I'd like us to add a shelved delivery robot to the catalogue. Our customers are small warehouses and parts stores where pickers still walk every order to the packing bench. The robot should do that walk by itself. It needs three open levels, 20 kg on the lowest and 10 kg on each of the other two, and each must take a 400 x 300 mm tote up to 220 mm high. Plan for 2,000 a year.

It shares the aisles with people. It has to turn round in an 800 mm aisle, stay under 1.5 m tall, do at least 1 m/s fully loaded on the flat, climb a 1 in 12 ramp and get over 10 mm door sills. Anyone beside it must be able to stop it by hand, even if the software has hung, and from full speed on a level floor it should then stand within half a metre. Loading bays have open edges, so it mustn't drive off those. If it dies in an aisle, one person must be able to push it away. It should run an eight-hour shift, then charge itself at our existing station: 29.2 V, 5 A, two sprung contacts on the centre line, 42 mm (minus) and 64 mm (plus) above the floor. It stays indoors, but drinks do get spilt. Keep it under 55 kg empty so two people can lift it into a van.

We're a sheet-metal and assembly shop, and outside suppliers do the rest. We have no welding bay, and final assembly is by hand at a bench. Customers do their own repairs, so the battery and the drive wheels have to come out with hand tools.

## Design

**What the aisle and the totes fix**

Loaded, the robot weighs about 85 kg: 45 kg of its own and 40 kg of totes. A tote lies lengthwise, 300 mm across, on trays 500 mm long. With the levels 258 mm apart, 243 mm stays free between a mat and the tray above.

The base is 500 mm wide and 575 mm long over the bumper. Where it turns matters as much as its size. With the driven axle across the middle, the farthest point of the bumper is 335 mm from the centre, so the robot spins in a 670 mm circle. With the driven axle 200 mm further back, the farthest point would be 510 mm away and the circle about 1,020 mm, too wide for the aisle. So there are two driven wheels in the middle, steered by their difference in speed, and four castors.

**Keeping the drive wheels on the floor**

Six wheels fixed to one frame fail at the first sill. With the front castors 10 mm up, the drive wheels hang 10 × 215/380 = 5.7 mm in the air. Instead, a rocker on each side joins the drive wheel to the front castor. The frame rests on the two pivots and on the rear castors. A 10 mm sill asks for about 4° of swing with the drive wheel up and a little over 2° with the castor up; rubber buffers stop the rocker at 6° and 4°.

The pivot lies 120 mm ahead of the axle, so that the rear castors stay down in a hard stop. That costs the drive wheels grip. A spring of 2.25 N/mm, compressed 25 mm on a level floor, gives some back: at least 56 N × 75/165 = 25 N per wheel. I estimate 200 N on the drive pair empty and 270 N loaded.

The rocker is a milled aluminium carrier with a 6 mm steel arm for the castor. It turns on a ground 12 mm pin in two polymer bushes. Half the load of drive wheels and front castors, about 300 N, gives 300/(2 × 12 × 15) = 0.8 MPa in them.

**Drive and brakes**

The ramp takes 85 × 9.81 × 0.083 = 69 N, and rolling perhaps 17 N more. On a wheel of 86.5 mm radius that is 3.7 N m each. A geared motor would need its own wheel bearings, brake and housing. A bought 6.5 inch hub motor has all of that inside, and gives 6 N m rated and 18 N m peak. Its 160 rpm is 1.45 m/s, which the controller holds to 1.0 on the level and 0.75 down a ramp. The driver gives 15 A per wheel against 6 A rated, and 30 A against 18 A peak.

Each hub has a 6 N m brake that springs apply when its supply goes. Together they hold 2 × 6/0.0865 = 139 N, which slows 85 kg at 1.6 m/s²: 0.31 m from 1.0 m/s.

**A hoop instead of corner posts**

Posts at all four corners would carry the trays without overhang, but the front pair would stand in the laser scanner's view. One hoop behind the middle leaves the front and most of the sides open for loading. The trays reach forward from it on angle rails. At the top rail the tray's middle is 140 mm ahead of the screws, and a tote can sit about 40 mm further still: 49 N × 180 mm over two M5 screws 48 mm apart is about 185 N each, and its share of the weight brings the front one to about 210 N. The 20 kg level rests on posts from the base and leaves the hoop alone.

Between the trays the uprights must stand wide enough for the totes' trays. A straight upright there would be 241.5 mm from the centre over its skin, outside the base cover's 238.5 mm top edge. So each upright steps in by 16 mm at its foot. An extrusion would have to be bent and then fitted with bosses. A die casting in A380 forms the step, 3 mm walls and bosses in one piece, and the same casting serves left and right. Its channel opens outward, takes the cables, and is closed by a moulded skin.

**A chassis without a weld**

A welded tube frame is ruled out by the shop. The chassis is a stack: a 4 mm steel bottom plate, two bent 3 mm steel bridges and a 4 mm aluminium upper plate, held apart by turned posts with M6 threads. Laser-cut holes place the posts and bridges. The battery, 6 kg, hangs in the bottom plate between the wheels.

**Covers and spills**

At 2,000 a year the covers are injection moulded: ABS, 3 mm, for the base, and PC-ABS for head, arch and trays. Base covers are split into front and rear halves, so they slide on round the chassis and uprights. The vertical draw asks for sloping walls, and side openings need side cores. The top covers stand 0.4 mm above the rim round them, on a foam gasket, so liquid runs off outside. Kerbs guard the seam, uprights and scanner.

**Seeing racks, people and bay edges**

A 270° scanner looks out of the slot under the lowest level. It sees one plane only, so three depth cameras add to it: one in the skirt looking 20° up, one in the arch looking 10° down, and one in the front band looking 20° down at the floor. Four drop sensors and the front bumper guard only creeping and reversing, at 0.2 m/s.

**Power, stop and cables**

The bought pack holds 25.6 V × 24 Ah = 614 Wh, since 20 Ah would fall just short of the shift. It has 32 cells of 6 Ah, eight in series and four side by side. Each is 33 mm across with its sleeve and 71 mm long, so they make a block of 132 × 132 × 142 mm. The case is 140 × 200 × 146 mm, which leaves 58 mm of its length for walls, protection board and plugs. The cells weigh about 32 × 0.145 = 4.6 kg of the pack's 6 kg. Two nickel-plated brass strips, 76 mm long, meet the station at 42 and 64 mm and forgive a sideways error. A relay and a diode keep them dead away from the station.

Two stop buttons, on the back of the head and on the arch's front, have two opening contacts each. The buttons are wired in series, and each contact drops one of two relays in series. Either contact cuts drives and brake supply without software. A held button in the arch lifts the brakes straight from the battery for pushing.

Button and display supply leads climb the left upright, data cables the right. Motor leads have a loop for the rockers' swing.

**Building and repairing**

The bottom plate is built up first, then bridges, finished rockers, battery, motor driver and power board, upper plate, computer and scanner, skirts, hoop, head, and last the other covers and the trays. With the robot raised, the battery comes out below: lid off, three plugs pulled, four screws slackened, tray slid back 9 mm. A drive wheel's shaft is held from below by a steel cap with four screws, laid bare by a notch in the plate. Its plugs are reached only with the battery out, which I accept.

**Check against the brief**

- Loads: the rail screws are lightly loaded, at 210 N/14.2 mm² = 15 MPa where even soft steel takes over 100 MPa in shear; all three levels still need an overload test.
- Totes: met, 243 mm free against 220.
- Aisle and height: met, 670 mm against 800 and 1,350 mm against 1,500.
- Speed: just met, at 1.0 m/s.
- Ramp: met on torque, 86 N needed against 139 N. It needs a friction of about 0.3.
- Sills: wheel travel is enough. A loaded robot needs a run-up of about 0.3 m/s at a square sill; to be tested.
- Stopping: to be tested, and missed if a hung controller lets the speed rise. On the level, 1.0²/(2 × 1.6) = 0.31 m leaves the brakes 0.19 s to close; from 1.2 m/s it would be 0.44 m and under 0.05 s. A hung controller may no longer hold the speed: from the motors' 1.45 m/s it would be 1.45²/(2 × 1.6) = 0.66 m, a miss, so the motor driver must have a speed limit of its own before release. It needs a friction of about 0.6, since braking takes load off the drive wheels. Down the ramp only 70 N is left, or 0.82 m/s², so the controller holds the speed there to 0.75 m/s: 0.75²/(2 × 0.82) = 0.34 m, with 0.2 s for the brakes to close.
- Stop by hand: met, at 1.17 m on the back of the head and at 1.10 m on the arch's front. With the first button alone, anyone in front would have to reach round the head.
- Bay edges and spills: to be tested.
- Pushing: missed. The release works with the robot off, as long as the pack holds some charge, but not with the pack out or its service switch off. It needs a small battery of its own, still to be sized and placed.
- Shift: met by the sum with a new pack, 614 × 0.9/58 W = 9.5 h with a tenth kept in reserve. A 20 Ah pack would give 512 × 0.9/58 = 7.9 h. The 58 W is an estimate and has to be measured. Worn to 80%, the pack gives 7.6 h, so it must be replaced earlier, at about 84%.
- Charging station: met on contact heights, 42 and 64 mm, and on voltage, 8 cells × 3.65 V = 29.2 V. Docking by itself has to be tried at your station.
- Mass: 45 kg estimated, to be weighed.
- Repairs and no welding: met; only screws hold the battery tray and the wheels' caps, and chassis and hoop are screwed together.

Weak spots: the rear quarter is blind to the scanner and has no bumper, hence the slow reversing. The rear skirt needs a safety edge too, with a gap for the charging station, since an edge like the front one stands 15 mm proud of the contacts. The station's width is still to be checked. Loads heaped about 100 mm ahead of the trays' middle bring the rear castors close to lifting in an emergency stop, by estimate. The trays must move back; how far, and what grip that costs, has to be worked out.

The model that follows doesn't have four changes yet: the release's own battery, the rear safety edge, the trays' move back and the motor driver's own speed limit. All of them hold up release: the edge and the trays protect people, and the battery and the speed limit are needed to meet your brief.

design.py (build123d, millimetres) builds the pieces and their assembly, and ends with product, the parts list, where each made piece names the folder of its shop programs. Its other words: bodies: what moves as one, the first standing still; joins: how the copies of a body hold; joints: a tree, each at 0 in the pose drawn; stops: copies that meet at the end of a range; rolls: how it runs on the floor; springs: their two ends; order: each copy with the way it comes from, and how far; show: about six seconds of the product at work; along: threaded on before the wire is fixed; carries: the load of its use; yearly: how many are made in a year; spec: the ratings, loads, sizes and flows of such a product; drives: what moves each axis; tools: tool points with their payload; harnesses: wires and cables with their ends, holds and runs, cut to length. Part 1 of 3:

FILE: design.py
"""Shelved delivery robot: a two-wheel base on rockers, a leaning hoop with three trays, and a head. It drives toward +y."""
import functools
import math

from build123d import *


CLEAR = {3: 3.4, 4: 4.5, 5: 5.5, 6: 6.6}  # ISO 273 medium clearance holes
CLINCH_HOLE, INSERT_D, INSERT_L, PILOT = 8.7, 5, 8, 2.3
SEAM, DRAFT = 1, 1
EDGE_BREAK = 0.3  # the cut edges of the bottom plate's underside are broken by so much
TEE_R = 0.8  # inside corners of mouldings have half the wall, but only this on a face that shows or where a floor or ledge would sink it
SHRINK_SLOT = 1.5
LEANS = math.tan(math.radians(DRAFT))

# Base covers; rows are (height, inset from the plan)
BASE_W, BASE_CORNER, BASE_BOW, COVER_WALL = 500, 120, 1100, 3
BASE_L = 560
SKIRT_ROWS = [(25, 0), (88, 2.3), (150, 6.5)]
BAND_ROWS = [(151, 7.5), (200, 9), (250, 11.5)]
SKIRT_TOP, BAND_TOP = SKIRT_ROWS[-1][0], BAND_ROWS[-1][0]
SKIRT_FLANGE, BAND_FLANGE, BAND_RIM, EAR_R = 18, 23, 15.5, 16
SCOOP_Z, SCOOP_Y, SCOOP_SLOPE = 126, -278, 27
LIGHT_W, LIGHT_H, LIGHT_INSET, LIGHT_GAP = 260, 11, 6, 0.8
LIGHT_Y, LIGHT_SCREW_X, LIGHT_BOARD_W, LIGHT_BOARD_FRONT, LIGHT_BOARD_INSET = -249, 80, 240, 9, 15  # the board's rear edge follows the bow
DOCK_WINDOW, DOCK_WINDOW_Z, DOCK_CAMERA, DOCK_CAMERA_Z = (97, 41, 6), 102, 30, 103
CONTACT_WINDOW, CONTACT_WINDOW_Z, CONTACT, CONTACT_PITCH = (82, 40, 4), 53, (76, 10, 10), 22
COVER_SCREWS = [(150, 240), (222, 135)]  # in each quarter
LEDGE_Z, COVER_STANDOFF, STANDOFF_THREAD = 246, 40, 10
GASKET, GASKET_SQUEEZE, KERB, KERB_L = (6, 2), 0.6, (2, 3), 62
COVER_Z = LEDGE_Z + GASKET[1] - GASKET_SQUEEZE  # the covers stand proud of the band's rim, so spills run off outside
COLLAR = [(0, 166, 30), (-178, -12, 40), (-178, -215, 60), (178, -215, 60), (178, -12, 40)]  # leaves the scanner 270 degrees

# Hoop, in its own leaning frame
HOOP_Y, HOOP_LEAN, HOOP_DEPTH = -36, 7, 100
UPRIGHT_X, UPRIGHT_W, UPRIGHT_STEP, KINK_R = 199, 24, 16, 22
KINKS = (417, 444, 948, 977)
UPRIGHT_FOOT, UPRIGHT_TOP, UPRIGHT_WALL = 212, 1050, 3
RIB_Y, BOSS_D, BOSS_H = 24, 11, 14
FOOT_BOLT_Y, FOOT_BOLT_ROWS, CABLE_NOTCH, NOTCH_DRAFT = 32, (222, 237), (30, 248), 5
CROSSBAR_ROWS, CROSSBAR_THREAD = (1018, 1038), 8.5
SHELL_WALL, SKIN_FOOT = 2.5, 244
SKIN_SCREWS, SKIN_THREAD, WELL_D, SKIN_WELL = (330, 680, 920), 10, 9, 3

# Arch, from the uprights' top; corners are (x, height, radius)
ARCH_H = 94
ARCH_OUT = [(UPRIGHT_X + UPRIGHT_W, -20, 0), (UPRIGHT_X + UPRIGHT_W, 35, 32), (128, ARCH_H, 22)]
ARCH_IN = [(UPRIGHT_X, -30, 0), (UPRIGHT_X, 22, 12), (115, 32, 50), (73, 16, 50)]
NOTICE = [(75, 33, 2), (75, 53, 20), (63, 77, 6)]
NOTICE_T = 0.5
ARCH_SCREW, ARCH_STANDOFF, ARCH_CAMERA_Z = (112, 60), 60, 50
ARCH_RIB, ARCH_RIB_DEPTH, ARCH_RIB_PITCH, ARCH_LEDGE, ARCH_PLAY = 1.5, 26, 20, 8, 0.2
RELEASE_AT = (-145, 54)  # the brake release lies under the fingers of a hand that holds the arch
FRONT_STOP_AT = (145, 54)  # the second stop button, for people ahead of the robot
ARCH_BRACKET_Y, BRACKET_T = 22.5, 2  # front of its hanging legs
ARCH_CAMERA_Y, ARCH_CAMERA_TILT, CAMERA_TAB_W = 46, -17, 66  # it looks 10 degrees below level, at people and at what the hoop would strike
CROSSBAR_W, CROSSBAR_T, CROSSBAR_TOP, CROSSBAR_FLAT, CROSSBAR_SLOPE, CROSSBAR_END = 66, 3, 90, 126, 32, -42
NECK_X = 50
NECK_Y, NECK_BAR, NECK_L, NECK_CABLE_X, NECK_HOLE, NAPE_SCREW_Z = 5, 15, 150, 20, 22, 135

# Head, from its foot; each facet is given by three corners
HEAD_Z, HEAD_W, HEAD_H, HEAD_CORNER, HEAD_EDGE = 1147, 190, 209, 45, 6
HEAD_BACK, HUMP_BACK, NECK_BACK = 8, -40, -44
HEAD_SPLIT, HEAD_FRONT = 26, 46
HUMP_SIDE = [(35, HUMP_BACK, 165), (35, HUMP_BACK, 0), (83, HEAD_BACK, 156)]
HUMP = [[(0, HUMP_BACK, 0), (35, HUMP_BACK, 0), (35, HUMP_BACK, 165)], HUMP_SIDE,
        [(0, HUMP_BACK, 165), (35, HUMP_BACK, 165), (42, -6, 173)], [(35, HUMP_BACK, 165), (83, HEAD_BACK, 156), (42, -6, 173)]]
NECK = [[(0, NECK_BACK, 0), (34, NECK_BACK, 0), (34, NECK_BACK, 112)], [(34, NECK_BACK, 112), (34, NECK_BACK, 0), (88, HEAD_BACK, 0)],
        [(0, NECK_BACK, 112), (34, NECK_BACK, 112), (34, HUMP_BACK, 115)], [(34, NECK_BACK, 112), (85, HEAD_BACK, 84), (34, HUMP_BACK, 115)],
        [(34, NECK_BACK, 10), (34, NECK_BACK + 2, 0), (88, HEAD_BACK, 14)]]
CROWN = [[(0, -7, 172), (41, -7, 172), (27, 6, 203)], [(41, -7, 172), (78, HEAD_BACK, 175), (27, 6, 203)],
         [(0, 6, 203), (27, 6, 203), (27, 16, 205)], [(60, -12, 165), (60, -12, 0), (80, HEAD_BACK, 0)], [(0, 0, 150), (0, 1, 150), (1, 0, 150)]]
STOP_Z, POWER_Z, HEAD_SCREW_Z = 38, 77, 41
LABEL_SEAT, LABEL_Z = (44, 11, 1.5), 9
STOP_HEAD, STOP_D, STOP_RISE, STOP_TRAVEL, POWER_HEAD, POWER_D, POWER_TRAVEL = 30, 16, 24, 4, 22, 19, 2.5
BROW_SCREW, BROW_SEAT = (55, 183), 34
DISPLAY, DISPLAY_Z, GLASS = (165, 100, 6), 115, (176, 57, 173, 1.1)  # 7 inch panel; its glass: width, foot, top, thickness
SPEAKER_D, SPEAKER_Z = 36, 28

# Trays
TRAY_W, TRAY_L, TRAY_H, TRAY_CORNER, TRAY_BOW, TRAY_Y = 419, 500, 20, 55, 2000, 5
TRAY_FLOOR, TRAY_WALL, TRAY_RIB, TRAY_GRID, TRAY_DIP = 10, 3, 1.8, 44, 2
DECK_W, PAYLOADS = 2 * UPRIGHT_X - 2 * SEAM, (20, 10, 10)
TRAY_SCREW_IN, TRAY_SCREW_Y, WELL_TIE_PITCH = 12.5, 154, 10
DECK_Z, TRAY_PITCH = 277, 258
TRAY_LEVELS = [DECK_Z + k * TRAY_PITCH for k in range(3)]
MAT_T, MAT_INSET, TREAD_H, TREAD_W, TREAD_PITCH, FIELD, CHEVRON = 2, 4, 0.6, 5, 14, (143, 158), 32
RAIL, RAIL_T, RAIL_L, RAIL_EDGE = 25, 5, 400, 0.5
RAIL_SINK = 11.2  # ISO 10642 M5
RAIL_SCREW_Z = 9.5  # the countersink clears the lying leg
RAIL_X = UPRIGHT_X + UPRIGHT_STEP
PARCEL_ROWS, PARCEL_TAPE = [(0, 14), (12, 4), (28, 2), (41, 12), (47, 45)], (44, 70, 0.5)
CREASE, CREASES = (14, 3), [(-125, 40, 240, 0), (-65, 20, 340, 2), (-25, 30, 320, 6), (45, 10, 350, -8), (75, 10, 350, -10), (118, 30, 300, 1)]  # x, y, length and turn of the film's main folds

# Chassis
PLATE_Z, PLATE_T, STEEL_T, ALU_T, THIN_T = 30, 4, 3, 4, 1.5
POST_D, SHORT_POST, LONG_POST, POST_THREAD, POST_CHAMFER = 16, 70, 92, 15, 0.5
FLOOR_Z = PLATE_Z + PLATE_T
BRIDGE_Z = FLOOR_Z + SHORT_POST
BRIDGE_TOP = BRIDGE_Z + STEEL_T
UPPER_Z = BRIDGE_TOP + LONG_POST
UPPER_TOP = UPPER_Z + ALU_T
BRIDGE_WEB_Y, BRIDGE_FOOT, BRIDGE_EDGE = 110, 26, 122
BRIDGE_WEBS, BRIDGE_SCREWS = {-1: [(88, 166)], 1: [(76, 101), (179, 228)]}, {-1: [(100, 92), (154, 92)], 1: [(89, 92), (204, 92)]}  # rear and front
BRIDGE_NOTCH, LEAD_NOTCH = {-1: 104, 1: 140}, 18
SHORT_POST_AT, LONG_POST_AT, HOOP_POST_AT, DECK_POSTS = (58, 226), (196, 134), (148, -45), [(44, 93), (132, -171)]
GROMMET_HOLE, GROMMET_WALL, GROMMETS = 30, 3, [(-80, 112), (80, 112), (-55, -170), (25, -200), (-100, -165)]
FOOT, FOOT_WALLS, FOOT_Y, FOOT_SCREWS = (40, 100, 42), (12, 8), -64, [(166, 42), (180, 42)]
FOOT_CABLE_D, FOOT_CABLE_Z = 24, 23
TIE_SLOT, TIE_PITCH, ACCESS_HOLE = (4, 8), 10, 11
WHEEL_WELL, WELL_GAP = (-96, 84), 5
MOTOR_TIE, FLOOR_TIES = (88, 134), [(-88, -35), (-88, 35)]
UPPER_TIES, HOOP_TIES = [(-80, 45), (5, 90)], [(-144, -66), (132, -66)]

# Drive and suspension. On each side a sprung rocker joins the drive wheel to the front castor; the frame hangs on their pivots and stands on the rear castors.
# Drive wheels, front and rear castors bear about 200, 135 and 120 N empty, and 270, 325 and 255 N with 40 kg.
# The pivots lie so far forward that the rear castors stay down in an emergency stop with the 40 kg set 100 mm ahead of the trays' middle.
WHEEL_D, WHEEL_W, TRACK, HUB_D, SHAFT_D, SHAFT_FLAT, SHAFT_OUT = 173, 50, 400, 140, 16, 6.5, 84
AXLE_Z = WHEEL_D / 2
CASTOR_AT, CASTOR_D, CASTOR_W, CASTOR_TRAIL, CASTOR_PLATE, CASTOR_HOLES, CASTOR_WELL = (140, 190), 75, 25, 25, 60, 46, 134
PIVOT_Y, PIVOT_Z, ROCKER_RANGE, CASTOR_SWING = 120, 92, (-6, 4), 8  # the range takes any wheel over a 13 mm threshold
ROCKER_X = CASTOR_AT[0]
CARRIER_W, CARRIER_ENDS, CAP, CAP_SCREW, CAP_GAP = 44, (-28, 150), (44, 52, 8), (13, 16), 0.5
CARRIER_Z = AXLE_Z - SHAFT_FLAT + CAP_GAP
ARM_T, ARM_TAIL, ARM_PAD, ARM_GAP, ARM_SCREWS = 6, 86, 66, 6, [(13, 96), (13, 140)]
BUSH, BUSH_FLANGE, BUSH_PRESS, PIN_D, PIN_FLOAT = (12, 14, 15), (20, 1), 0.08, 11.95, 0.5
PIN_L = CARRIER_W + 2 * BUSH_FLANGE[1] + PIN_FLOAT
FORK_Y, FORK_W, FORK_L, FORK_H, FORK_LEAN, FORK_WALLS, FORK_HOLE, FORK_SCREW = 85, 60, 54, 68, 20, (7.5, 10), 6.1, (14, 17)
PIN_SLIP, FORK_SEAT = 0.06, 30  # the cheeks are milled so much wider than the pin is long, and so deep
DOWEL, DOWEL_Y, DOWEL_PRESS, DOWEL_PLAY = (4, 12), FORK_SCREW[1], 0.02, 0.2
BUFFER, BUFFER_STUD, BUFFER_AT = (20, 15), 12, (ROCKER_X, 167)
SPRING_AT, SPRING_SEAT, SPRING_POST = (ROCKER_X, 45), (28, 3), (BUFFER[0], 74)  # the post and its buffer guide the spring
SPRING_D, SPRING_WIRE, SPRING_COILS, SPRING_FREE = 27, 2.5, 12, 123
SPRING_Z = BRIDGE_Z - SPRING_SEAT[1]

# Electrics
BATTERY, PAD_T, PAD_SQUEEZE, STRAP_W, STRAP_SCREW, STRAP_END = (140, 200, 146), 3, 0.9, 56, (17, 113), 121
HATCH, HATCH_SCREW, HATCH_WING, HATCH_SLIDE, KEYHOLE_D, LIP_L = (148, 204), (84, 68), (190, 32), 9, 8.5, 84
PLUG_BAY, PLUG_LID, PLUG_LID_SCREW = (112, -185), (124, 82), (30, -195)  # width and rear end of the bay
BATTERY_Z = PLATE_Z + PAD_T - PAD_SQUEEZE
STRAP_Z = BATTERY_Z + BATTERY[2] + PAD_T - PAD_SQUEEZE
SENSOR_Y, SENSOR_BRACKET, SENSOR_SCREW = 250, (96, 26, 88), (30, 232)
DEPTH_CAMERA, CAMERA_HOLES, LOW_CAMERA_Z = (90, 25, 25), 45, 92
CAMERA_WINDOW = (DEPTH_CAMERA[0] + 2 * SEAM, DEPTH_CAMERA[2] + 2 * SEAM, 11)
LOW_CAMERA_Y, LOW_CAMERA_TILT = 273, 20  # it looks up at what the trays would strike
FLOOR_CAMERA_Y, FLOOR_CAMERA_Z, FLOOR_CAMERA_TILT = 265, 174, -20  # ahead of and below every load, it sees the floor from 0.15 m ahead of the bumper on
BAND_BRACKET_SCREW = (43, 228)
DOCK_Y, DOCK_PANEL, DOCK_PANEL_Z, DOCK_SCREW_X, DOCK_SCREW_ROWS = -270, (102, 95), 76.5, 42, (53, 114)
CONTACT_SCREW_X, CONTACT_THREAD, TERMINAL_X, TERMINAL_SLOT = 22, 6.5, -10, (30, 8)
DROP_AT, DROP_TURN, DROP_HOLES, DROP_WINDOW, SWITCH_AT = (209, 222), 130, 26, 8, (-74, -253)  # a drop sensor outside each castor
BUMPER_END, BUMPER_CUT, BUMPER_Z, BUMPER_H, BUMPER_T = 214, 27, 52, 25, 15  # round the corners to the base's full width
DRIVER, DRIVER_Y, DRIVER_HOLES = (130, 80, 28), 178, (100, 68)
BOARD_T, BOARD_STANDOFF = 1.6, 8
POWER_BOARD, POWER_BOARD_Y, POWER_HOLES = (170, 84), -178, (160, 74)
CONTROL_BOARD, CONTROL_AT, CONTROL_HOLES = (90, 110), (-85, -70), (80, 100)
COMPUTER, COMPUTER_AT, COMPUTER_HOLES = (100, 110, 36), (20, -55), (80, 122)
SCANNER_Y, SCANNER_D, SCANNER_H, SCANNER_BASE, SCANNER_HOLES = 200, 56, 67, 64, 54

HOOP = Location((0, HOOP_Y, 0), (HOOP_LEAN, 0, 0))
ARCH = HOOP * Pos(0, 0, UPRIGHT_TOP)
HEAD = HOOP * Pos(0, 0, HEAD_Z)
ARCH_CAMERA = Location((0, ARCH_CAMERA_Y, ARCH_CAMERA_Z), (ARCH_CAMERA_TILT, 0, 0)) * Pos(0, -DEPTH_CAMERA[1], 0)
LOW_CAMERA = Location((0, LOW_CAMERA_Y, LOW_CAMERA_Z), (LOW_CAMERA_TILT, 0, 0)) * Pos(0, -DEPTH_CAMERA[1], 0)
FLOOR_CAMERA = Location((0, FLOOR_CAMERA_Y, FLOOR_CAMERA_Z), (FLOOR_CAMERA_TILT, 0, 0)) * Pos(0, -DEPTH_CAMERA[1], 0)
UP, DOWN = (Align.CENTER, Align.CENTER, Align.MIN), (Align.CENTER, Align.CENTER, Align.MAX)
CUT = Mode.SUBTRACT
TURNS = {"+Z": (0, 0, 0), "-Z": (180, 0, 0), "+X": (0, 90, 0), "-X": (0, -90, 0), "+Y": (-90, 0, 0), "-Y": (90, 0, 0)}


# ---------------------------------------------------------------- patterns and outlines

def facing(way, points):
    """Places at the points, with their own z along the way."""
    return [Location(tuple(p), TURNS[way]) for p in points]


def pair(*points):
    return [(s * p[0], *p[1:]) for s in (-1, 1) for p in points]


def four(*points):
    return [(sx * p[0], sy * p[1], *p[2:]) for sy in (-1, 1) for sx in (-1, 1) for p in points]


def grid(centre, pitch, *z):
    return [(centre[0] + x, centre[1] + y, *z) for x, y in four((pitch[0] / 2, pitch[1] / 2))]


def across(y):
    """The upright plane at y; its normal points to -y."""
    return Plane.XZ.offset(-y)


def spot(place, *point):
    return tuple(round(v, 3) for v in (place * Pos(*point)).position)


def plan(inset=0, width=BASE_W, length=BASE_L, corner=BASE_CORNER, bow=BASE_BOW):
    """Straight sides, bowed ends and round corners, all tangent."""
    cx, centre = width / 2 - corner, length / 2 - bow
    turn = math.degrees(math.acos(cx / (bow - corner)))
    cy = centre + math.sqrt((bow - corner) ** 2 - cx ** 2)
    with BuildSketch() as sketch:
        with BuildLine():
            for s, half in ((1, 0), (-1, 180)):
                Line((s * (width / 2 - inset), -s * cy), (s * (width / 2 - inset), s * cy))
                CenterArc((s * cx, s * cy), corner - inset, half, turn)
                CenterArc((0, s * centre), bow - inset, half + turn, 180 - 2 * turn)
                CenterArc((-s * cx, s * cy), corner - inset, half + 180 - turn, turn)
        make_face()
    return sketch.sketch


def tray_plan(width):
    return lambda inset: plan(inset, width, TRAY_L, max(TRAY_CORNER, inset + 20), TRAY_BOW)


def stack(rows, wall=0, outline=plan, ruled=False):
    """The solid through rows of (height, inset), or the room inside its wall."""
    with BuildPart() as body:
        loft([Pos(0, 0, z) * outline(inset + wall) for z, inset in rows], ruled=ruled or len(rows) == 2)
    return body.part


def coved(room, end, radius):
    """The room with its upper (1) or lower (-1) edge rounded: the inside corner of the moulding round it."""
    with BuildPart() as body:
        add(room)
        fillet(body.edges().group_by(Axis.Z)[-(end > 0)], radius)
    return body.part


def slotted(foot_d, top_d, height, slot):
    """A cone from z = 0 up, drawn out along x by the slot."""
    with BuildPart() as body:
        for z, d in ((0, foot_d), (height, top_d)):
            with BuildSketch(Plane.XY.offset(z)):
                SlotCenterToCenter(slot, d) if slot else Circle(d / 2)
        loft(ruled=True)
    return body.part


def mirrored(half):
    return half + [(-x, z, r) for x, z, r in reversed(half)]


def rounded(corners, grow=0):
    """A polygon of (x, y, radius), anticlockwise, grown all round."""
    moved = []
    for before, (x, y, r), after in zip(corners[-1:] + corners, corners, corners[1:] + corners[:1]):
        a, b = Vector(x - before[0], y - before[1]).normalized(), Vector(after[0] - x, after[1] - y).normalized()
        out = Vector(a.Y + b.Y, -a.X - b.X) / (1 + a.dot(b))
        moved.append((Vector(x, y) + out * grow, r and r + grow * math.copysign(1, a.cross(b).Z)))
    with BuildSketch() as sketch:
        Polygon(*[p for p, _ in moved], align=None)
        for p, r in moved:
            if r:
                fillet(sketch.vertices().sort_by_distance(p)[0], r)
    return sketch.sketch


def drawn(corners, *rows):
    """An upright outline drawn along y through rows of (y, growth)."""
    with BuildPart() as body:
        loft([across(y) * rounded(corners, grow) for y, grow in rows], ruled=True)
    return body.part


def oblong(size, z, x=0):
    w, h, r = size
    return [(x + w / 2, z - h / 2, r), (x + w / 2, z + h / 2, r), (x - w / 2, z + h / 2, r), (x - w / 2, z - h / 2, r)]


def strip(points, t):
    """The section of a sheet bent at an inner radius of t; the metal lies to the left of the line."""
    ways = [(Vector(b) - Vector(a)).normalized() for a, b in zip(points, points[1:])]
    near, far = [], []
    for p, a, b in zip(points, ways[:1] + ways, ways + ways[-1:]):
        q, turn = Vector(p) + Vector(-a.Y - b.Y, a.X + b.X) * (t / (1 + a.dot(b))), a.cross(b).Z
        radii = (0, 0) if abs(turn) < 1e-9 else (2 * t, t) if turn > 0 else (t, 2 * t)
        near.append((*p, radii[0]))
        far.append((q.X, q.Y, radii[1]))
    return rounded(near + far[::-1])


PITCH = {3: 0.5, 4: 0.7, 5: 0.8, 6: 1}


def blind_thread(d, depth):
    """A tapped hole from z = 0 down, drilled three pitches deeper, with the drill's point."""
    core, drilled = (d - PITCH[d]) / 2, depth + 3 * PITCH[d]
    with BuildPart() as hole:
        with BuildSketch(Plane.XZ):
            Polygon((0, 0), (0, -drilled - core * math.tan(math.radians(31))), (core, -drilled), (core, -depth), (d / 2, -depth), (d / 2, 0), align=None)
        revolve(axis=Axis.Z)
    return hole.part


RAIL_ROWS = [round((z + RAIL_SCREW_Z) / math.cos(math.radians(HOOP_LEAN)), 2) for z in TRAY_LEVELS[1:]]
RAIL_HOLES = [(p[1] - TRAY_Y, p[2] - z) for u, z in zip(RAIL_ROWS, TRAY_LEVELS[1:]) for p in (spot(HOOP, 0, -RIB_Y, u), spot(HOOP, 0, RIB_Y, u))]
FOOT_HOLES = [(p[1] - FOOT_Y, p[2] - UPPER_TOP) for u in FOOT_BOLT_ROWS for p in (spot(HOOP, 0, -FOOT_BOLT_Y, u), spot(HOOP, 0, FOOT_BOLT_Y, u))]


# ---------------------------------------------------------------- base covers

SCOOP = Plane((0, SCOOP_Y, SCOOP_Z), z_dir=(0, -math.cos(math.radians(SCOOP_SLOPE)), math.sin(math.radians(SCOOP_SLOPE))))


def skirt_body(wall=0):
    """The skirt as a solid, or the room inside a wall, which runs out below."""
    rows = [(SKIRT_ROWS[0][0] - wall, SKIRT_ROWS[0][1]), SKIRT_ROWS[1], (SKIRT_TOP - wall, SKIRT_ROWS[2][1] - wall / 10)]
    with BuildPart() as body:
        add(stack(rows, wall))
        split(bisect_by=SCOOP.offset(-wall), keep=Keep.BOTTOM)
    return body.part


def skirt_windows(end):
    """The openings that a side core forms, wider outward."""
    windows = [(DOCK_WINDOW, DOCK_WINDOW_Z), (CONTACT_WINDOW, CONTACT_WINDOW_Z)]
    if end > 0:  # low camera and bumper lead
        windows = [(CAMERA_WINDOW, LOW_CAMERA_Z), ((14, 12, 4), BUMPER_Z)]
    return [drawn(oblong(size, z), (end * (BASE_L / 2 - 11), 0), (end * (BASE_L / 2 + 4), 0.4)) for size, z in windows]


def cover_seam(end, z, y=0):
    """Where a half cover ends, at the robot's side; the face has draft."""
    return Plane((0, y + end * SEAM / 4, z), z_dir=(0, end, -0.6 * LEANS))


def skirt_half(end):
    with BuildPart() as skirt:
        add(skirt_body())
        add(coved(skirt_body(COVER_WALL), 1, COVER_WALL / 2), mode=CUT)
        with BuildSketch(Plane.XY.offset(SKIRT_TOP)):  # opening inside the flange, round its ears
            add(plan(SKIRT_FLANGE))
            with Locations(*four(*COVER_SCREWS)):
                Circle(EAR_R, mode=CUT)
                Circle(CLEAR[4] / 2)
            with Locations((0, LIGHT_Y - 10)):  # shelf for the light
                RectangleRounded(LIGHT_W - 10, 40, 6, mode=CUT)
        extrude(amount=-COVER_WALL, mode=CUT)
        with Locations(*pair((LIGHT_SCREW_X, LIGHT_Y, SKIRT_TOP - COVER_WALL))):
            Cone(3.2, 3.4, 5, align=DOWN)
            Cylinder(PILOT / 2, 12, mode=CUT)
        split(bisect_by=cover_seam(end, SKIRT_ROWS[0][0]))
        add(skirt_windows(end), mode=CUT)
    return skirt.part


def make_rear_skirt():
    return skirt_half(-1)


def make_front_skirt():
    return skirt_half(1)


def band_room(wall):
    return stack([(BAND_ROWS[0][0] - wall, BAND_ROWS[0][1]), BAND_ROWS[1], (LEDGE_Z - wall, BAND_ROWS[2][1] - 0.4)], wall)


def band_window():
    """The floor camera's opening, which a side core forms."""
    return drawn(oblong(CAMERA_WINDOW, FLOOR_CAMERA_Z), (FLOOR_CAMERA_Y - 1, 0), (BASE_L / 2, 0.4))


def band_half(end):
    with BuildPart() as band:
        add(stack(BAND_ROWS))
        fillet(band.edges().group_by(Axis.Z)[-1], 2.5)
        add(coved(band_room(COVER_WALL), 1, TEE_R), mode=CUT)
        add(coved(stack([(LEDGE_Z, BAND_RIM), (BAND_TOP + 1, BAND_RIM - 0.5)]), -1, TEE_R), mode=CUT)  # rebate for the top cover
        with BuildSketch(Plane.XY.offset(LEDGE_Z)):
            add(plan(BAND_FLANGE))
            with Locations(*four(*COVER_SCREWS)):
                Circle(EAR_R - 3, mode=CUT)
        extrude(amount=-COVER_WALL, mode=CUT)
        with Locations(*[(x, y, COVER_Z) for x, y in four(*COVER_SCREWS)]):  # pads that set the gasket's squeeze
            Cylinder(WELL_D / 2, COVER_Z - LEDGE_Z, align=DOWN)
            Hole(CLEAR[4] / 2, 2 * COVER_WALL)
        split(bisect_by=cover_seam(end, BAND_ROWS[0][0]))
        if end < 0:
            with BuildSketch(across(LIGHT_Y)):  # notch for the light
                add(rounded(light_outline(-2), LIGHT_GAP))
            extrude(amount=40, mode=CUT)
        else:
            add(band_window(), mode=CUT)
    return band.part


def make_rear_band():
    return band_half(-1)


def make_front_band():
    return band_half(1)


def make_cover_gasket():
    with BuildPart() as gasket:
        with BuildSketch():
            add(plan(BAND_RIM + 1))
            add(plan(BAND_RIM + 1 + GASKET[0]), mode=CUT)
            Rectangle(BASE_W, BASE_L, align=(Align.CENTER, Align.MAX), mode=CUT)
        extrude(amount=GASKET[1])  # drawn free; the covers squeeze it by 30%
    return gasket.part


def light_outline(foot=0, corner=3):
    return mirrored([(LIGHT_W / 2 - foot / 2, SKIRT_TOP + foot, 0), (LIGHT_W / 2 - LIGHT_H / 2, SKIRT_TOP + LIGHT_H, corner)])


def make_light_diffuser():
    top = SKIRT_TOP + LIGHT_H
    with BuildPart() as diffuser:
        add(stack([(SKIRT_TOP, LIGHT_INSET), (top + 1, LIGHT_INSET + 0.6)]))
        with BuildSketch(across(LIGHT_Y + 6)):
            add(rounded(light_outline()))
        extrude(amount=40, mode=Mode.INTERSECT)
        add(light_room(SHELL_WALL), mode=CUT)
        with Locations(*pair((LIGHT_SCREW_X, LIGHT_Y, top - SHELL_WALL))):  # posts that clamp the board
            Cone(3.2, 3.4, LIGHT_H - SHELL_WALL - BOARD_T, align=DOWN)
            Cone(1.8, 1.55, 16, mode=CUT)
    return diffuser.part


def light_room(wall):
    with BuildPart() as room:
        add(stack([(SKIRT_TOP - 2, LIGHT_INSET - 0.1), (SKIRT_TOP + LIGHT_H + 1, LIGHT_INSET + 0.6)], wall))
        with BuildSketch(across(LIGHT_Y + 60)):
            add(rounded(light_outline(-6, 4), -wall))
        extrude(amount=100, mode=Mode.INTERSECT)
        fillet(room.faces().sort_by(Axis.Y)[0].edges().filter_by(lambda e: e.center().Z > SKIRT_TOP), wall / 2)
    return room.part


def collar(wall, foot, top):
    with BuildPart() as body:
        loft([Pos(0, 0, z) * rounded(COLLAR, -wall - (z - COVER_Z) / 12) for z in (foot, top)], ruled=True)
    return body.part


COVER_SPLIT = round(HOOP_Y - COVER_Z * math.tan(math.radians(HOOP_LEAN)), 1)


def top_cover(end):
    with BuildPart() as cover:
        add(stack([(COVER_Z, BAND_RIM + 0.5), (COVER_Z + COVER_WALL, BAND_RIM + 0.6)]))
        add(collar(0, COVER_Z + 1, DECK_Z - ALU_T - SEAM))
        fillet(cover.faces().filter_by(Plane.XY).sort_by(Axis.Z)[1].inner_wires().edges(), COVER_WALL / 2)
        with Locations((0, COVER_SPLIT, COVER_Z + COVER_WALL)), Locations(*four((UPRIGHT_X + 1, HOOP_DEPTH / 2 + 4))):  # kerbs keep spills from seam and uprights
            Box(KERB_L, *KERB, align=UP)
        with Locations((0, SCANNER_Y, COVER_Z)):  # kerb round the scanner
            Cone(SCANNER_D / 2 + 4.4 + KERB[0], SCANNER_D / 2 + 4.2 + KERB[0], COVER_WALL + KERB[1], align=UP)
            Cone(SCANNER_D / 2 + 4, SCANNER_D / 2 + 4.2, COVER_WALL + KERB[1], align=UP, mode=CUT)
        add(collar(COVER_WALL, COVER_Z - 1, DECK_Z), mode=CUT)
        fillet(cover.faces().sort_by(Axis.Z)[0].inner_wires().sort_by(SortBy.LENGTH)[-1].edges(), 1.5 * COVER_WALL)
        with BuildSketch(Plane.XY.offset(COVER_Z)):
            with Locations(*pair((UPRIGHT_X + 29, COVER_SPLIT))):
                RectangleRounded(60, HOOP_DEPTH + 4, 4)
            with Locations(*four(*COVER_SCREWS)):
                Circle(CLEAR[4] / 2)
        extrude(amount=COVER_WALL, mode=CUT)
        split(bisect_by=cover_seam(end, COVER_Z, COVER_SPLIT))
    return cover.part


def make_rear_cover():
    return top_cover(-1)


def make_front_cover():
    return top_cover(1)


def make_dock_panel():
    """Insulating plate behind the skirt's windows; its outer face lies at y = 0."""
    bosses = facing("+Y", pair(*[(DOCK_SCREW_X, SHELL_WALL, z) for z in DOCK_SCREW_ROWS]))
    reach = -SENSOR_Y - DOCK_Y - SHELL_WALL
    with BuildPart() as panel:
        add(drawn(oblong((*DOCK_PANEL, 5), DOCK_PANEL_Z), (0, 0), (SHELL_WALL, 0.1)))
        with Locations(*bosses):
            Cone(3.5, 3.2, reach, align=UP)
            Cone(PILOT / 2 - 0.16, PILOT / 2 + 0.04, reach, align=UP, mode=CUT)
        with BuildSketch(across(0)):
            with Locations((0, DOCK_CAMERA_Z)):
                RectangleRounded(DOCK_CAMERA + 1, DOCK_CAMERA + 1, 5.5)
            with Locations(*grid((0, CONTACT_WINDOW_Z), (2 * CONTACT_SCREW_X, CONTACT_PITCH))):
                Circle(CLEAR[3] / 2)
            with Locations((0, CONTACT_WINDOW_Z)), GridLocations(1, CONTACT_PITCH, 1, 2):  # the ring terminals lie on the bare contacts
                RectangleRounded(*TERMINAL_SLOT, 3)
        extrude(amount=-SHELL_WALL, mode=CUT)
    return panel.part


def make_dock_window():
    with BuildPart() as window:
        with BuildSketch():
            RectangleRounded(DOCK_WINDOW[0] - 2 * SEAM, DOCK_WINDOW[1] - 2 * SEAM, DOCK_WINDOW[2])
            with Locations((0, DOCK_CAMERA_Z - DOCK_WINDOW_Z)):
                RectangleRounded(DOCK_CAMERA + 0.6, DOCK_CAMERA + 0.6, 5.3, mode=CUT)
        extrude(amount=3)
    return window.part


def make_charging_contact():
    with BuildPart() as contact:
        with BuildSketch(Plane.YZ):
            with Locations((0, -CONTACT[2] / 2)):
                RectangleRounded(CONTACT[1], CONTACT[2], 1)
        extrude(amount=CONTACT[0] / 2, both=True)
        with Locations(*pair((CONTACT_SCREW_X, 0, 0)), (TERMINAL_X, 0, 0)):
            add(blind_thread(3, CONTACT_THREAD), mode=CUT)
    return contact.part


# ---------------------------------------------------------------- hoop

def stave(corners, foot, top):
    """A section, given from the upright's inner face, swept along the upright's kinked line."""
    mid = UPRIGHT_W / 2
    line = [(mid, foot), (mid, KINKS[0]), (mid + UPRIGHT_STEP, KINKS[1]), (mid + UPRIGHT_STEP, KINKS[2]), (mid, KINKS[3]), (mid, top)]
    with BuildPart() as body:
        with BuildLine(Plane.XZ) as path:
            FilletPolyline(*line, radius=KINK_R)
        sweep(Pos(0, 0, foot) * rounded(corners), path.wire())
    return body.part


def taper(x0, half0, x1, half1, r0=0, r1=0, y=0):
    return [(x0, y - half0, r0), (x1, y - half1, r1), (x1, y + half1, r1), (x0, y + half0, r0)]


def inner_face(z):
    return UPRIGHT_STEP if KINKS[1] < z < KINKS[2] else 0


RAIL_BOSSES = [(UPRIGHT_STEP + BOSS_H, y, z) for z in RAIL_ROWS for y in (-RIB_Y, RIB_Y)]
CROSSBAR_BOSSES = [(BOSS_H, y, z) for z in CROSSBAR_ROWS for y in (-RIB_Y, RIB_Y)]
SKIN_BOSSES = [(inner_face(z) + UPRIGHT_W - SKIN_WELL, 0, z) for z in SKIN_SCREWS]
UPRIGHT_BOLTS = [(UPRIGHT_WALL, y, z) for z in FOOT_BOLT_ROWS for y in (-FOOT_BOLT_Y, FOOT_BOLT_Y)]


def cable_notch():
    """The cables' way through the upright's foot; its draft widens it into the channel."""
    outline = oblong((CABLE_NOTCH[0], 2 * (CABLE_NOTCH[1] - UPRIGHT_FOOT), 10), UPRIGHT_FOOT)
    with BuildPart() as notch:
        loft([Plane.YZ.offset(x) * rounded(outline, x * math.tan(math.radians(NOTCH_DRAFT))) for x in (0, UPRIGHT_WALL + 1)], ruled=True)
    return notch.part


def upright_casting():
    """A ribbed channel that opens outward; the cables lie between its ribs."""
    half = HOOP_DEPTH / 2
    with BuildPart() as casting:
        add(stave(taper(0, half - 0.7, UPRIGHT_W, half, 4), UPRIGHT_FOOT - 2, UPRIGHT_TOP + 2))
        ribs = [corner for y in (RIB_Y, -RIB_Y) for corner in taper(UPRIGHT_WALL, 1.4, BOSS_H - 2, 0.9, 1, 0.5, y)[::-1]]
        add(stave(taper(UPRIGHT_WALL, half - 3.8, UPRIGHT_W + 1, half - 2.7, 1.5) + ribs, UPRIGHT_FOOT - 4, UPRIGHT_TOP + 4), mode=CUT)
        with Locations(*facing("+X", RAIL_BOSSES + CROSSBAR_BOSSES)):
            Cone(BOSS_D / 2 + 0.4, BOSS_D / 2 - 0.3, BOSS_H - 1, align=DOWN)
        with Locations(*facing("+X", SKIN_BOSSES)):
            Cone(5.2, 4.3, UPRIGHT_W - SKIN_WELL - 1, align=DOWN)
        for z, way in ((UPRIGHT_FOOT, 1), (UPRIGHT_TOP, -1)):
            split(bisect_by=Plane((UPRIGHT_W, 0, z), z_dir=(1.5 * LEANS, 0, way)))
        add(cable_notch(), mode=CUT)
    return casting.part


def make_upright():
    with BuildPart() as upright:
        add(upright_casting())
        with Locations(*facing("+X", RAIL_BOSSES)):
            Hole(5 / 2, BOSS_H)
        with Locations(*facing("+X", CROSSBAR_BOSSES)):
            add(blind_thread(5, CROSSBAR_THREAD), mode=CUT)
        with Locations(*facing("+X", UPRIGHT_BOLTS)):
            Hole(CLEAR[6] / 2, UPRIGHT_WALL)
        with Locations(*facing("+X", SKIN_BOSSES)):
            add(blind_thread(4, SKIN_THREAD), mode=CUT)
    return upright.part


def make_upright_skin():
    with BuildPart() as skin:
        add(stave(taper(UPRIGHT_W + 0.1, HOOP_DEPTH / 2, UPRIGHT_W + SHELL_WALL, HOOP_DEPTH / 2 - 0.1, 0, 1.5), SKIN_FOOT, UPRIGHT_TOP))
        for place, slot in zip(facing("+X", SKIN_BOSSES), (SHRINK_SLOT, 0, SHRINK_SLOT)):  # screw wells; the middle one locates, the others are slotted crosswise
            with Locations(place * Rot(0, 0, 90)):
                add(slotted(WELL_D + 3.6, WELL_D + 4.4, SKIN_WELL + 1, slot))
                add(slotted(CLEAR[4], CLEAR[4], SKIN_WELL, slot), mode=CUT)
                with Locations((0, 0, SHELL_WALL)):
                    add(slotted(WELL_D - 0.4, WELL_D, SKIN_WELL + 1, slot), mode=CUT)
    return skin.part


def arch_foot(y):
    """Where a shell ends above the uprights; the face has draft from y on."""
    return Plane((0, y, SEAM / 2), z_dir=(0, -0.6 * LEANS, 1))


def arch_ribs(face):
    """Two ribs beside each boss stand between the underside and the steel crossbar, and catch its rear edge; webs tie the boss to them."""
    (x, z), ribs = ARCH_SCREW, []
    for u in (x - ARCH_RIB_PITCH / 2, x + ARCH_RIB_PITCH / 2):
        ribs += [(u, ARCH_RIB, 0, CROSSBAR_TOP - CROSSBAR_T - ARCH_PLAY, ARCH_RIB_DEPTH), (u, ARCH_RIB, 0, CROSSBAR_TOP + 1, -CROSSBAR_W / 2 - ARCH_PLAY - face)]
    ribs += [(x, ARCH_RIB, 0, z, INSERT_L - 1), (x, ARCH_RIB_PITCH, z - ARCH_RIB / 2, z + ARCH_RIB / 2, INSERT_L - 1)]
    return [drawn(oblong((w, top - foot, 0), (top + foot) / 2, u), (face - 1, 0.01), (face + depth, -depth / 100)) for u, w, foot, top, depth in pair(*ribs)]


def make_rear_arch():
    """The black face, with the arch's underside; a hand that lifts there bears through the ribs on the crossbar, and on the front shell's ledge."""
    back, outside, inside = -HOOP_DEPTH / 2, mirrored(ARCH_OUT), mirrored(ARCH_IN)
    face, end = back + SHELL_WALL, -back - SHELL_WALL - SEAM  # the seam ahead of the underside takes the gate's vestige
    with BuildPart() as shell:
        add(drawn(outside, (back, -0.1), (face, 0)))
        add(drawn(inside, (face - 1, SHELL_WALL), (end, SHELL_WALL - 1.1)))
        split(bisect_by=arch_foot(face))
        fillet(shell.edges().filter_by(Edge.is_interior), SHELL_WALL / 2)
        add(arch_ribs(face))
        add(drawn(inside, (back - 1, 0), (end + 1, -1.1)), mode=CUT)
        with Locations(*facing("+Y", pair((ARCH_SCREW[0], face, ARCH_SCREW[1])))):
            reach = ARCH_BRACKET_Y - BRACKET_T - ARCH_STANDOFF - face
            Cone(4.9, 4.7, reach, align=UP)
            Cylinder(INSERT_D / 2, reach, align=UP, mode=CUT)
        with BuildSketch(across(back)):  # seat of the notice plate
            add(rounded(mirrored(NOTICE), 0.4))
        extrude(amount=-NOTICE_T, mode=CUT)
    return shell.part


def make_notice_plate():
    with BuildPart() as plate:
        extrude(rounded(mirrored(NOTICE)), amount=NOTICE_T)
    return plate.part


NECK_HOLES = pair((NECK_X, NECK_Y), (NECK_CABLE_X, 0))


def arch_room(wall):
    return drawn(mirrored(ARCH_OUT), (-HOOP_DEPTH / 2 - wall, SHELL_WALL + 0.3 - wall), (HOOP_DEPTH / 2 - wall, SHELL_WALL - 0.8 - wall))


def arch_ledge():
    """The rear shell's underside slides in below it."""
    root, seat = HOOP_DEPTH / 2 - SHELL_WALL, SHELL_WALL - 1.1 + ARCH_PLAY
    with BuildPart() as ledge:
        add(drawn(mirrored(ARCH_IN), (root + 1, seat + ARCH_RIB), (root - ARCH_LEDGE, seat + ARCH_RIB - 0.1)))
        add(drawn(mirrored(ARCH_IN), (root + 2, seat - 0.1), (root - ARCH_LEDGE - 1, seat + 0.3)), mode=CUT)
    return ledge.part


def front_arch_moulding():
    """The white front, top and shoulders."""
    front = HOOP_DEPTH / 2
    with BuildPart() as room:
        add(arch_room(SHELL_WALL))
        fillet(room.edges().group_by(Axis.Y)[-1].filter_by(lambda e: e.center().Z > -15), SHELL_WALL / 2)
    with BuildPart() as shell:
        add(arch_room(0))
        fillet(shell.edges().group_by(Axis.Y)[-1].filter_by(lambda e: e.center().Z > -15), 3)
        add(room.part, mode=CUT)
        add(drawn(mirrored(ARCH_IN), (front - 4, -1.1), (front + 1, -0.9)), mode=CUT)
        add(arch_ledge())
        split(bisect_by=arch_foot(-front))
        for (x, z), d in ((RELEASE_AT, POWER_D), (FRONT_STOP_AT, STOP_D)):
            with Locations(*facing("+Y", [(x, front, z)])):
                Hole(d / 2 + 0.1, SHELL_WALL + 1)
        with Locations(*facing("+Y", pair((ARCH_SCREW[0], ARCH_BRACKET_Y, ARCH_SCREW[1])))):
            Cone(WELL_D / 2 + 1.6, WELL_D / 2 + 2, front - ARCH_BRACKET_Y - 1, align=UP)
            Cylinder(CLEAR[4] / 2, SHELL_WALL, align=UP, mode=CUT)
            with Locations((0, 0, SHELL_WALL)):
                Cone(WELL_D / 2 - 0.2, WELL_D / 2 + 0.2, front - ARCH_BRACKET_Y, align=UP, mode=CUT)
        add(drawn(oblong((DEPTH_CAMERA[0] + 1, DEPTH_CAMERA[2] + 1, 10.5), ARCH_CAMERA_Z), (front - 4, 0), (front + 1, 0.5)), mode=CUT)
    return shell.part


def make_front_arch():
    with BuildPart() as shell:
        add(front_arch_moulding())
        with Locations(*[(x, y, ARCH_H + 4) for x, y in NECK_HOLES]):
            Hole(NECK_HOLE / 2, 8)
    return shell.part


# ---------------------------------------------------------------- head

HEAD_OUT = mirrored([(HEAD_W / 2, -40, 0), (HEAD_W / 2, HEAD_H, HEAD_CORNER)])


def faceted(facets, wall, radius):
    """The solid behind the facets and their mirror images, each set in by a wall; they meet in the radius."""
    with BuildPart() as body:
        with Locations((0, HEAD_BACK + 3 + wall / 2, -30)):
            Box(HEAD_W, HOOP_DEPTH, HEAD_H + 40, align=(Align.CENTER, Align.MAX, Align.MIN))
        for a, b, c in facets:
            out = (Vector(b) - Vector(a)).cross(Vector(c) - Vector(a))
            for s in (1, -1) if out.X else (1,):
                split(bisect_by=Plane((s * a[0], *a[1:]), z_dir=(s * out.X, out.Y, out.Z)).offset(-wall), keep=Keep.BOTTOM)
        if radius:
            fillet(body.edges().filter_by(lambda e: e.center().Y < HEAD_BACK + 3 and e.center().Z > -29), radius)
    return body.part


def head_half(end, wall=0, radius=0):
    """The head's rear (-1) or front (1) as a solid, or the room inside a wall."""
    face = HEAD_FRONT if end > 0 else HEAD_BACK
    with BuildPart() as body:
        add(drawn(HEAD_OUT, (HEAD_SPLIT - end * wall, -wall), (face - end * wall, -wall - 0.5)))
        fillet(body.edges().group_by(Axis.Y)[-(end > 0)].filter_by(lambda e: e.center().Z > 0), HEAD_EDGE - wall)
        if end < 0:
            for facets in (HUMP, NECK, CROWN):
                add(faceted(facets, wall, radius))
    return body.part


def head_foot(end):
    return Plane((0, HEAD_SPLIT, 0), z_dir=(0, -end * 0.7 * LEANS, 1))


def make_rear_head():
    seat = NECK_Y - NECK_BAR / 2
    wells = facing("-Y", pair((NECK_X, seat, HEAD_SCREW_Z)))
    brows = facing("-Y", pair((BROW_SCREW[0], BROW_SEAT, BROW_SCREW[1])))
    napes = facing("-Y", pair((NECK_X, seat, NAPE_SCREW_Z)))
    with BuildPart() as bosses:
        with Locations(*wells):
            Cone(WELL_D / 2 + 1.5, WELL_D / 2 + 2.3, 40, align=UP)
        with Locations(*brows, *napes):
            Cone(4.6, 5, 35, align=UP)
        add(head_half(-1, 1), mode=Mode.INTERSECT)
    with BuildPart() as shell:
        add(head_half(-1))
        split(bisect_by=head_foot(-1))
        valleys = shell.edges().filter_by(GeomType.LINE).filter_by(lambda e: e.length > 10 and e.is_interior)
        fillet(valleys, TEE_R)
        add(head_half(-1, SHELL_WALL, SHELL_WALL / 2), mode=CUT)
        add(bosses.part)
        with Locations(*wells):
            Cylinder(CLEAR[4] / 2, SHELL_WALL, align=UP, mode=CUT)
            with Locations((0, 0, SHELL_WALL)):
                Cone(WELL_D / 2 - 0.3, WELL_D / 2 + 0.5, 40, align=UP, mode=CUT)
        for places, cored in ((brows, BROW_SEAT - HEAD_BACK - 2), (napes, 17.5)):
            with Locations(*places):
                Cylinder(INSERT_D / 2, INSERT_L, align=UP, mode=CUT)
                Cone(2.3, 2, cored, align=UP, mode=CUT)
        for z, d in ((STOP_Z, STOP_D), (POWER_Z, POWER_D)):
            with Locations(*facing("-Y", [(0, NECK_BACK, z)])):
                Hole(d / 2 + 0.1, SHELL_WALL + 1)
        with BuildSketch(across(NECK_BACK)), Locations((0, LABEL_Z)):  # seat of the serial label
            RectangleRounded(*LABEL_SEAT)
        extrude(amount=-NOTICE_T, mode=CUT)
    return shell.part


GRILLE = [(x, z) for x in range(-12, 13, 6) for z in range(-12, 13, 6) if math.hypot(x, z) < 14]


def make_front_head():
    inside, seat = HEAD_FRONT - SHELL_WALL, NECK_Y + NECK_BAR / 2
    with BuildPart() as shell:
        add(head_half(1))
        add(head_half(1, SHELL_WALL), mode=CUT)
        split(bisect_by=head_foot(1))
        with Locations(*facing("+Y", pair((NECK_X, seat, HEAD_SCREW_Z)))):
            Cone(4.6, 5, inside - seat + 1, align=UP)
            Cylinder(INSERT_D / 2, INSERT_L, align=UP, mode=CUT)
            Cone(2.35, 2, inside - seat, align=UP, mode=CUT)
        with Locations(*facing("+Y", pair((BROW_SCREW[0], BROW_SEAT, BROW_SCREW[1])))):
            Cone(WELL_D / 2 + 1.6, WELL_D / 2 + 1.9, inside - BROW_SEAT + 1, align=UP)
            Cylinder(CLEAR[4] / 2, SHELL_WALL, align=UP, mode=CUT)
            with Locations((0, 0, SHELL_WALL)):
                Cone(WELL_D / 2 - 0.2, WELL_D / 2, HEAD_FRONT - BROW_SEAT, align=UP, mode=CUT)
        with BuildSketch(across(inside)):  # ring that locates the loudspeaker
            with Locations((0, SPEAKER_Z)):
                Circle(SPEAKER_D / 2 + 1.7)
                Circle(SPEAKER_D / 2 + 0.2, mode=CUT)
        extrude(amount=2)
        with BuildSketch(across(inside)):
            with Locations((0, DISPLAY_Z)):
                RectangleRounded(DISPLAY[0] + 1, DISPLAY[1] + 1, 1)
            with Locations(*[(x, SPEAKER_Z + z) for x, z in GRILLE]):
                Circle(1.5)
        extrude(amount=-SHELL_WALL, mode=CUT)
    return shell.part

# ---------------------------------------------------------------- trays

def shelf(width):
    top, outline = TRAY_FLOOR + TRAY_WALL, tray_plan(width)
    rib = [(-TRAY_RIB / 2 + 0.2, 0), (TRAY_RIB / 2 - 0.2, 0), (TRAY_RIB / 2, TRAY_FLOOR + 1), (-TRAY_RIB / 2, TRAY_FLOOR + 1)]
    with BuildPart() as ribs:
        for plane, count in ((Plane.XZ, 8), (Plane.YZ, 10)):
            with BuildSketch(plane):
                with GridLocations(TRAY_GRID, 1, count, 1):
                    Polygon(*rib, align=None)
            extrude(amount=TRAY_L / 2, both=True)
        with BuildSketch(Plane.YZ.offset(-width / 2), Plane.YZ.offset(width / 2 - TRAY_SCREW_IN)):  # two more ribs tie each screw well to the rim
            with Locations(*pair((TRAY_SCREW_Y, 0))), GridLocations(WELL_TIE_PITCH, 1, 2, 1):
                Polygon(*rib, align=None)
        extrude(amount=TRAY_SCREW_IN)
        extrude(outline(TRAY_WALL - 0.8), amount=TRAY_H, mode=Mode.INTERSECT)
    with BuildPart() as tray:
        add(stack([(0, 1.2), (top - 1, 0), (TRAY_H, 0.3)], outline=outline, ruled=True))
        add(coved(stack([(top, TRAY_WALL + 0.4), (TRAY_H + 1, TRAY_WALL - 0.2)], outline=outline), -1, TEE_R), mode=CUT)
        add(coved(stack([(-1, TRAY_WALL), (TRAY_FLOOR, TRAY_WALL + 0.2)], outline=outline), 1, TEE_R), mode=CUT)
        add(ribs.part)
        with BuildSketch(Plane.XZ):  # the rim dips at both ends
            add(rounded(mirrored([(70, TRAY_H - TRAY_DIP, 0), (160, TRAY_H + 1, 0)])))
        extrude(amount=TRAY_L, both=True, mode=CUT)
        wells = [Location((x, y, 0), (0, 0, math.degrees(math.atan2(y, x)))) for x, y in four((width / 2 - TRAY_SCREW_IN, TRAY_SCREW_Y))]
        with Locations(*wells):  # screw wells under the mat; their slots point to the middle, so the tray stays centred however it shrinks
            add(slotted(WELL_D + 3.4, WELL_D + 4, TRAY_FLOOR + 1, SHRINK_SLOT))
            add(slotted(CLEAR[4], CLEAR[4], TRAY_WALL, SHRINK_SLOT), mode=CUT)
            with Locations((0, 0, TRAY_WALL)):
                add(slotted(WELL_D - 0.4, WELL_D, TRAY_FLOOR + 1, SHRINK_SLOT), mode=CUT)
    return tray.part


def make_tray():
    return shelf(TRAY_W)


def make_deck():
    return shelf(DECK_W)


def chevron(root, reach):
    """One edge of a rib; the innermost meet their mirror images as diamonds."""
    u, v = max(root, 0), reach * min(1, 1 + root / CHEVRON)
    return [(u, -v), (root + CHEVRON, 0), (u, v)]


def mat_tread():
    """Five fields of chevrons, chequered with four of straight ribs."""
    reach, ribs = FIELD[1] / 2 - 3, []
    for column in (-1, 0, 1):
        for row in (-1, 0, 1):
            x, y = column * FIELD[0], row * FIELD[1]
            if (column + row) % 2:
                for k in range(-4, 5):
                    half, at = FIELD[0] / 2 - 21 + CHEVRON * abs(k) / 4.5, y + k * reach / 4.5
                    ribs.append([(x - half, at - TREAD_W), (x + half, at - TREAD_W), (x + half, at + TREAD_W), (x - half, at + TREAD_W)])
                continue
            for s in (-1, 1):
                for k in range(-2, 4):
                    a = 6 + k * TREAD_PITCH
                    ribs.append([(x + s * u, y + s * v) for u, v in chevron(a + TREAD_W, reach) + chevron(a, reach)[::-1]])
    return ribs


def shelf_mat(width):
    with BuildPart() as mat:
        extrude(tray_plan(width)(MAT_INSET), amount=MAT_T - TREAD_H)
        with BuildSketch(Plane.XY.offset(MAT_T - TREAD_H)):
            add([Face(Wire.make_polygon(rib)) for rib in mat_tread()])
            add(tray_plan(width)(MAT_INSET + 5), mode=Mode.INTERSECT)
        extrude(amount=TREAD_H)
    return mat.part


def make_tray_mat():
    return shelf_mat(TRAY_W)


def make_deck_mat():
    return shelf_mat(DECK_W)


def tray_rail(side):
    """Stock angle; its back lies at x = 0 and the tray's seat at z = 0."""
    with BuildPart() as rail:
        with BuildSketch(Plane.XZ) as section:
            with Locations((-side * RAIL / 2, -RAIL_T / 2)):
                Rectangle(RAIL, RAIL_T)
            with Locations((-side * RAIL_T / 2, RAIL / 2 - RAIL_T)):
                Rectangle(RAIL_T, RAIL)
            fillet(section.vertices(), RAIL_EDGE)
        extrude(amount=RAIL_L / 2, both=True)
        with Locations(*facing("-X" if side > 0 else "+X", [(-side * RAIL_T, y, z) for y, z in RAIL_HOLES])):
            CounterSinkHole(CLEAR[5] / 2, RAIL_SINK / 2, RAIL_T, 90)
        with Locations(*[(side * (TRAY_W / 2 - TRAY_SCREW_IN - RAIL_X), s * TRAY_SCREW_Y, 0) for s in (-1, 1)]):
            Hole(4 / 2, RAIL_T)
    return rail.part


def make_left_rail():
    return tray_rail(-1)


def make_right_rail():
    return tray_rail(1)


def make_parcel():
    (width, reach, t), top = PARCEL_TAPE, PARCEL_ROWS[-1][0]
    with BuildPart() as seal:
        add(stack([(z + t, inset) for z, inset in PARCEL_ROWS], -t, tray_plan(DECK_W)))
        with Locations((0, -TRAY_L / 2, PARCEL_ROWS[1][0])):
            Box(width, 2 * reach, top, align=UP, mode=Mode.INTERSECT)
    with BuildPart() as parcel:
        add(stack(PARCEL_ROWS, 0, tray_plan(DECK_W)))
        add(seal.part)
        for x, y, length, turn in CREASES:
            with BuildSketch(Location((x, y, top), (0, 0, turn))):
                Rectangle(CREASE[0], length)
            extrude(amount=CREASE[1], taper=65)
    return parcel.part


def crossbar_line():
    x = UPRIGHT_X + BOSS_H + CROSSBAR_T
    knee = CROSSBAR_TOP - (x - CROSSBAR_FLAT) * math.tan(math.radians(CROSSBAR_SLOPE))
    half = [(x, CROSSBAR_END), (x, knee), (CROSSBAR_FLAT, CROSSBAR_TOP)]
    return half + [(-u, v) for u, v in half[::-1]]


def make_crossbar():
    with BuildPart() as bar:
        extrude(Plane.XZ * strip(crossbar_line(), CROSSBAR_T), amount=CROSSBAR_W / 2, both=True)
        with Locations(*facing("+X", [(0, y, z - UPRIGHT_TOP) for _, y, z in CROSSBAR_BOSSES])):
            Hole(CLEAR[5] / 2, BASE_W)
        extrude(Pos(0, 0, CROSSBAR_TOP) * neck_pattern(), amount=-CROSSBAR_T, mode=CUT)
    return bar.part


def neck_pattern():
    with BuildSketch() as holes:
        with Locations(*pair((NECK_X, NECK_Y))):
            Circle(CLEAR[6] / 2)
        with Locations(*pair((NECK_CABLE_X, 0))):
            Circle(NECK_HOLE / 2)
    return holes.sketch


ARCH_BRACKET_Z = CROSSBAR_TOP - CROSSBAR_T - BRACKET_T
ARCH_BRACKET_LINE = [(-18, ARCH_BRACKET_Z), (ARCH_BRACKET_Y - BRACKET_T, ARCH_BRACKET_Z), (ARCH_BRACKET_Y - BRACKET_T, ARCH_SCREW[1] - 9)]


def side_view(place, y, z):
    return tuple((place * Pos(0, y, z)).position)[1:]


CAMERA_TAB_RISE = (ARCH_BRACKET_Z - side_view(ARCH_CAMERA, -BRACKET_T, 0)[1]) / math.cos(math.radians(ARCH_CAMERA_TILT))
CAMERA_TAB_LINE = [ARCH_BRACKET_LINE[0], (side_view(ARCH_CAMERA, -BRACKET_T, CAMERA_TAB_RISE)[0], ARCH_BRACKET_Z), side_view(ARCH_CAMERA, -BRACKET_T, -DEPTH_CAMERA[2] / 2)]


def camera_pattern():
    """Screw holes and plug opening behind a depth camera."""
    with BuildSketch(Plane.XZ) as holes:
        with GridLocations(CAMERA_HOLES, 1, 2, 1):
            Circle(CLEAR[3] / 2)
        RectangleRounded(18, 12, 3)
    return holes.sketch


def make_arch_bracket():
    """Its outer legs take the arch's shells, and the tab between them aims the camera."""
    with BuildPart() as bracket:
        extrude(Plane.YZ * strip(ARCH_BRACKET_LINE, BRACKET_T), amount=ARCH_SCREW[0] + 9, both=True)
        with Locations((0, ARCH_BRACKET_Y - 3 * BRACKET_T, 0)):  # room for the camera
            Box(DEPTH_CAMERA[0] + 3 * BRACKET_T, HOOP_DEPTH, ARCH_H, align=(Align.CENTER, Align.MIN, Align.MIN), mode=CUT)
        extrude(Plane.YZ * strip(CAMERA_TAB_LINE, BRACKET_T), amount=CAMERA_TAB_W / 2, both=True)
        extrude(Pos(0, 0, ARCH_BRACKET_Z) * neck_pattern(), amount=BRACKET_T, mode=CUT)
        extrude(ARCH_CAMERA * camera_pattern(), amount=2 * BRACKET_T, both=True, mode=CUT)
        with Locations(*facing("+Y", pair((ARCH_SCREW[0], ARCH_BRACKET_Y, ARCH_SCREW[1])))):
            Hole(CLEAR[4] / 2, BRACKET_T)
    return bracket.part


NECK_SCREW_ROWS = [HEAD_Z + z - UPRIGHT_TOP - CROSSBAR_TOP for z in (HEAD_SCREW_Z, NAPE_SCREW_Z)]


def make_neck_post():
    with BuildPart() as post:
        Box(NECK_BAR, NECK_BAR, NECK_L, align=UP)
        with Locations(*facing("-Z", [(0, 0, 0)])):
            add(blind_thread(6, POST_THREAD), mode=CUT)
        with Locations(*facing("+Y", [(0, 0, z) for z in NECK_SCREW_ROWS])):
            Hole(CLEAR[4] / 2)
    return post.part


def foot_section(side):
    """An extruded angle; its back lies at x = 0."""
    (w, _, h), (leg, base) = FOOT, FOOT_WALLS
    return rounded([(-side * x, z, r) for x, z, r in [(0, 0, 1), (w, 0, 1), (w, base, 1), (leg, base, 1), (leg, h, 1), (0, h, 1)]])


def upright_foot(side):
    with BuildPart() as foot:
        extrude(Plane.XZ * foot_section(side), amount=FOOT[1] / 2, both=True)
        with BuildSketch(Plane.YZ):
            with Locations(*FOOT_HOLES):
                Circle(6 / 2)
            with Locations((0, FOOT_CABLE_Z)):
                Circle(FOOT_CABLE_D / 2)
        extrude(amount=FOOT_WALLS[0] + 1, both=True, mode=CUT)
        with Locations(*[(side * (x - UPRIGHT_X), s * y, FOOT_WALLS[1]) for x, y in FOOT_SCREWS for s in (-1, 1)]):
            Hole(6 / 2, FOOT_WALLS[1])
    return foot.part


def make_left_foot():
    return upright_foot(-1)


def make_right_foot():
    return upright_foot(1)


# ---------------------------------------------------------------- chassis

def tie_slots(points, turn=0):
    """Pairs of slots that leave a bar for a cable tie."""
    with BuildSketch() as slots:
        with Locations(*[Location((x, y, 0), (0, 0, turn)) for x, y in points]):
            with GridLocations(TIE_PITCH, 1, 2, 1):
                RectangleRounded(*TIE_SLOT, 1)
    return slots.sketch


DROPS = [Location((x, y, FLOOR_Z), (0, 0, math.copysign(DROP_TURN, x * y))) for x, y in four(DROP_AT)]
DROP_SCREWS = [spot(place, s * DROP_HOLES / 2, 0, 0)[:2] for place in DROPS for s in (-1, 1)]
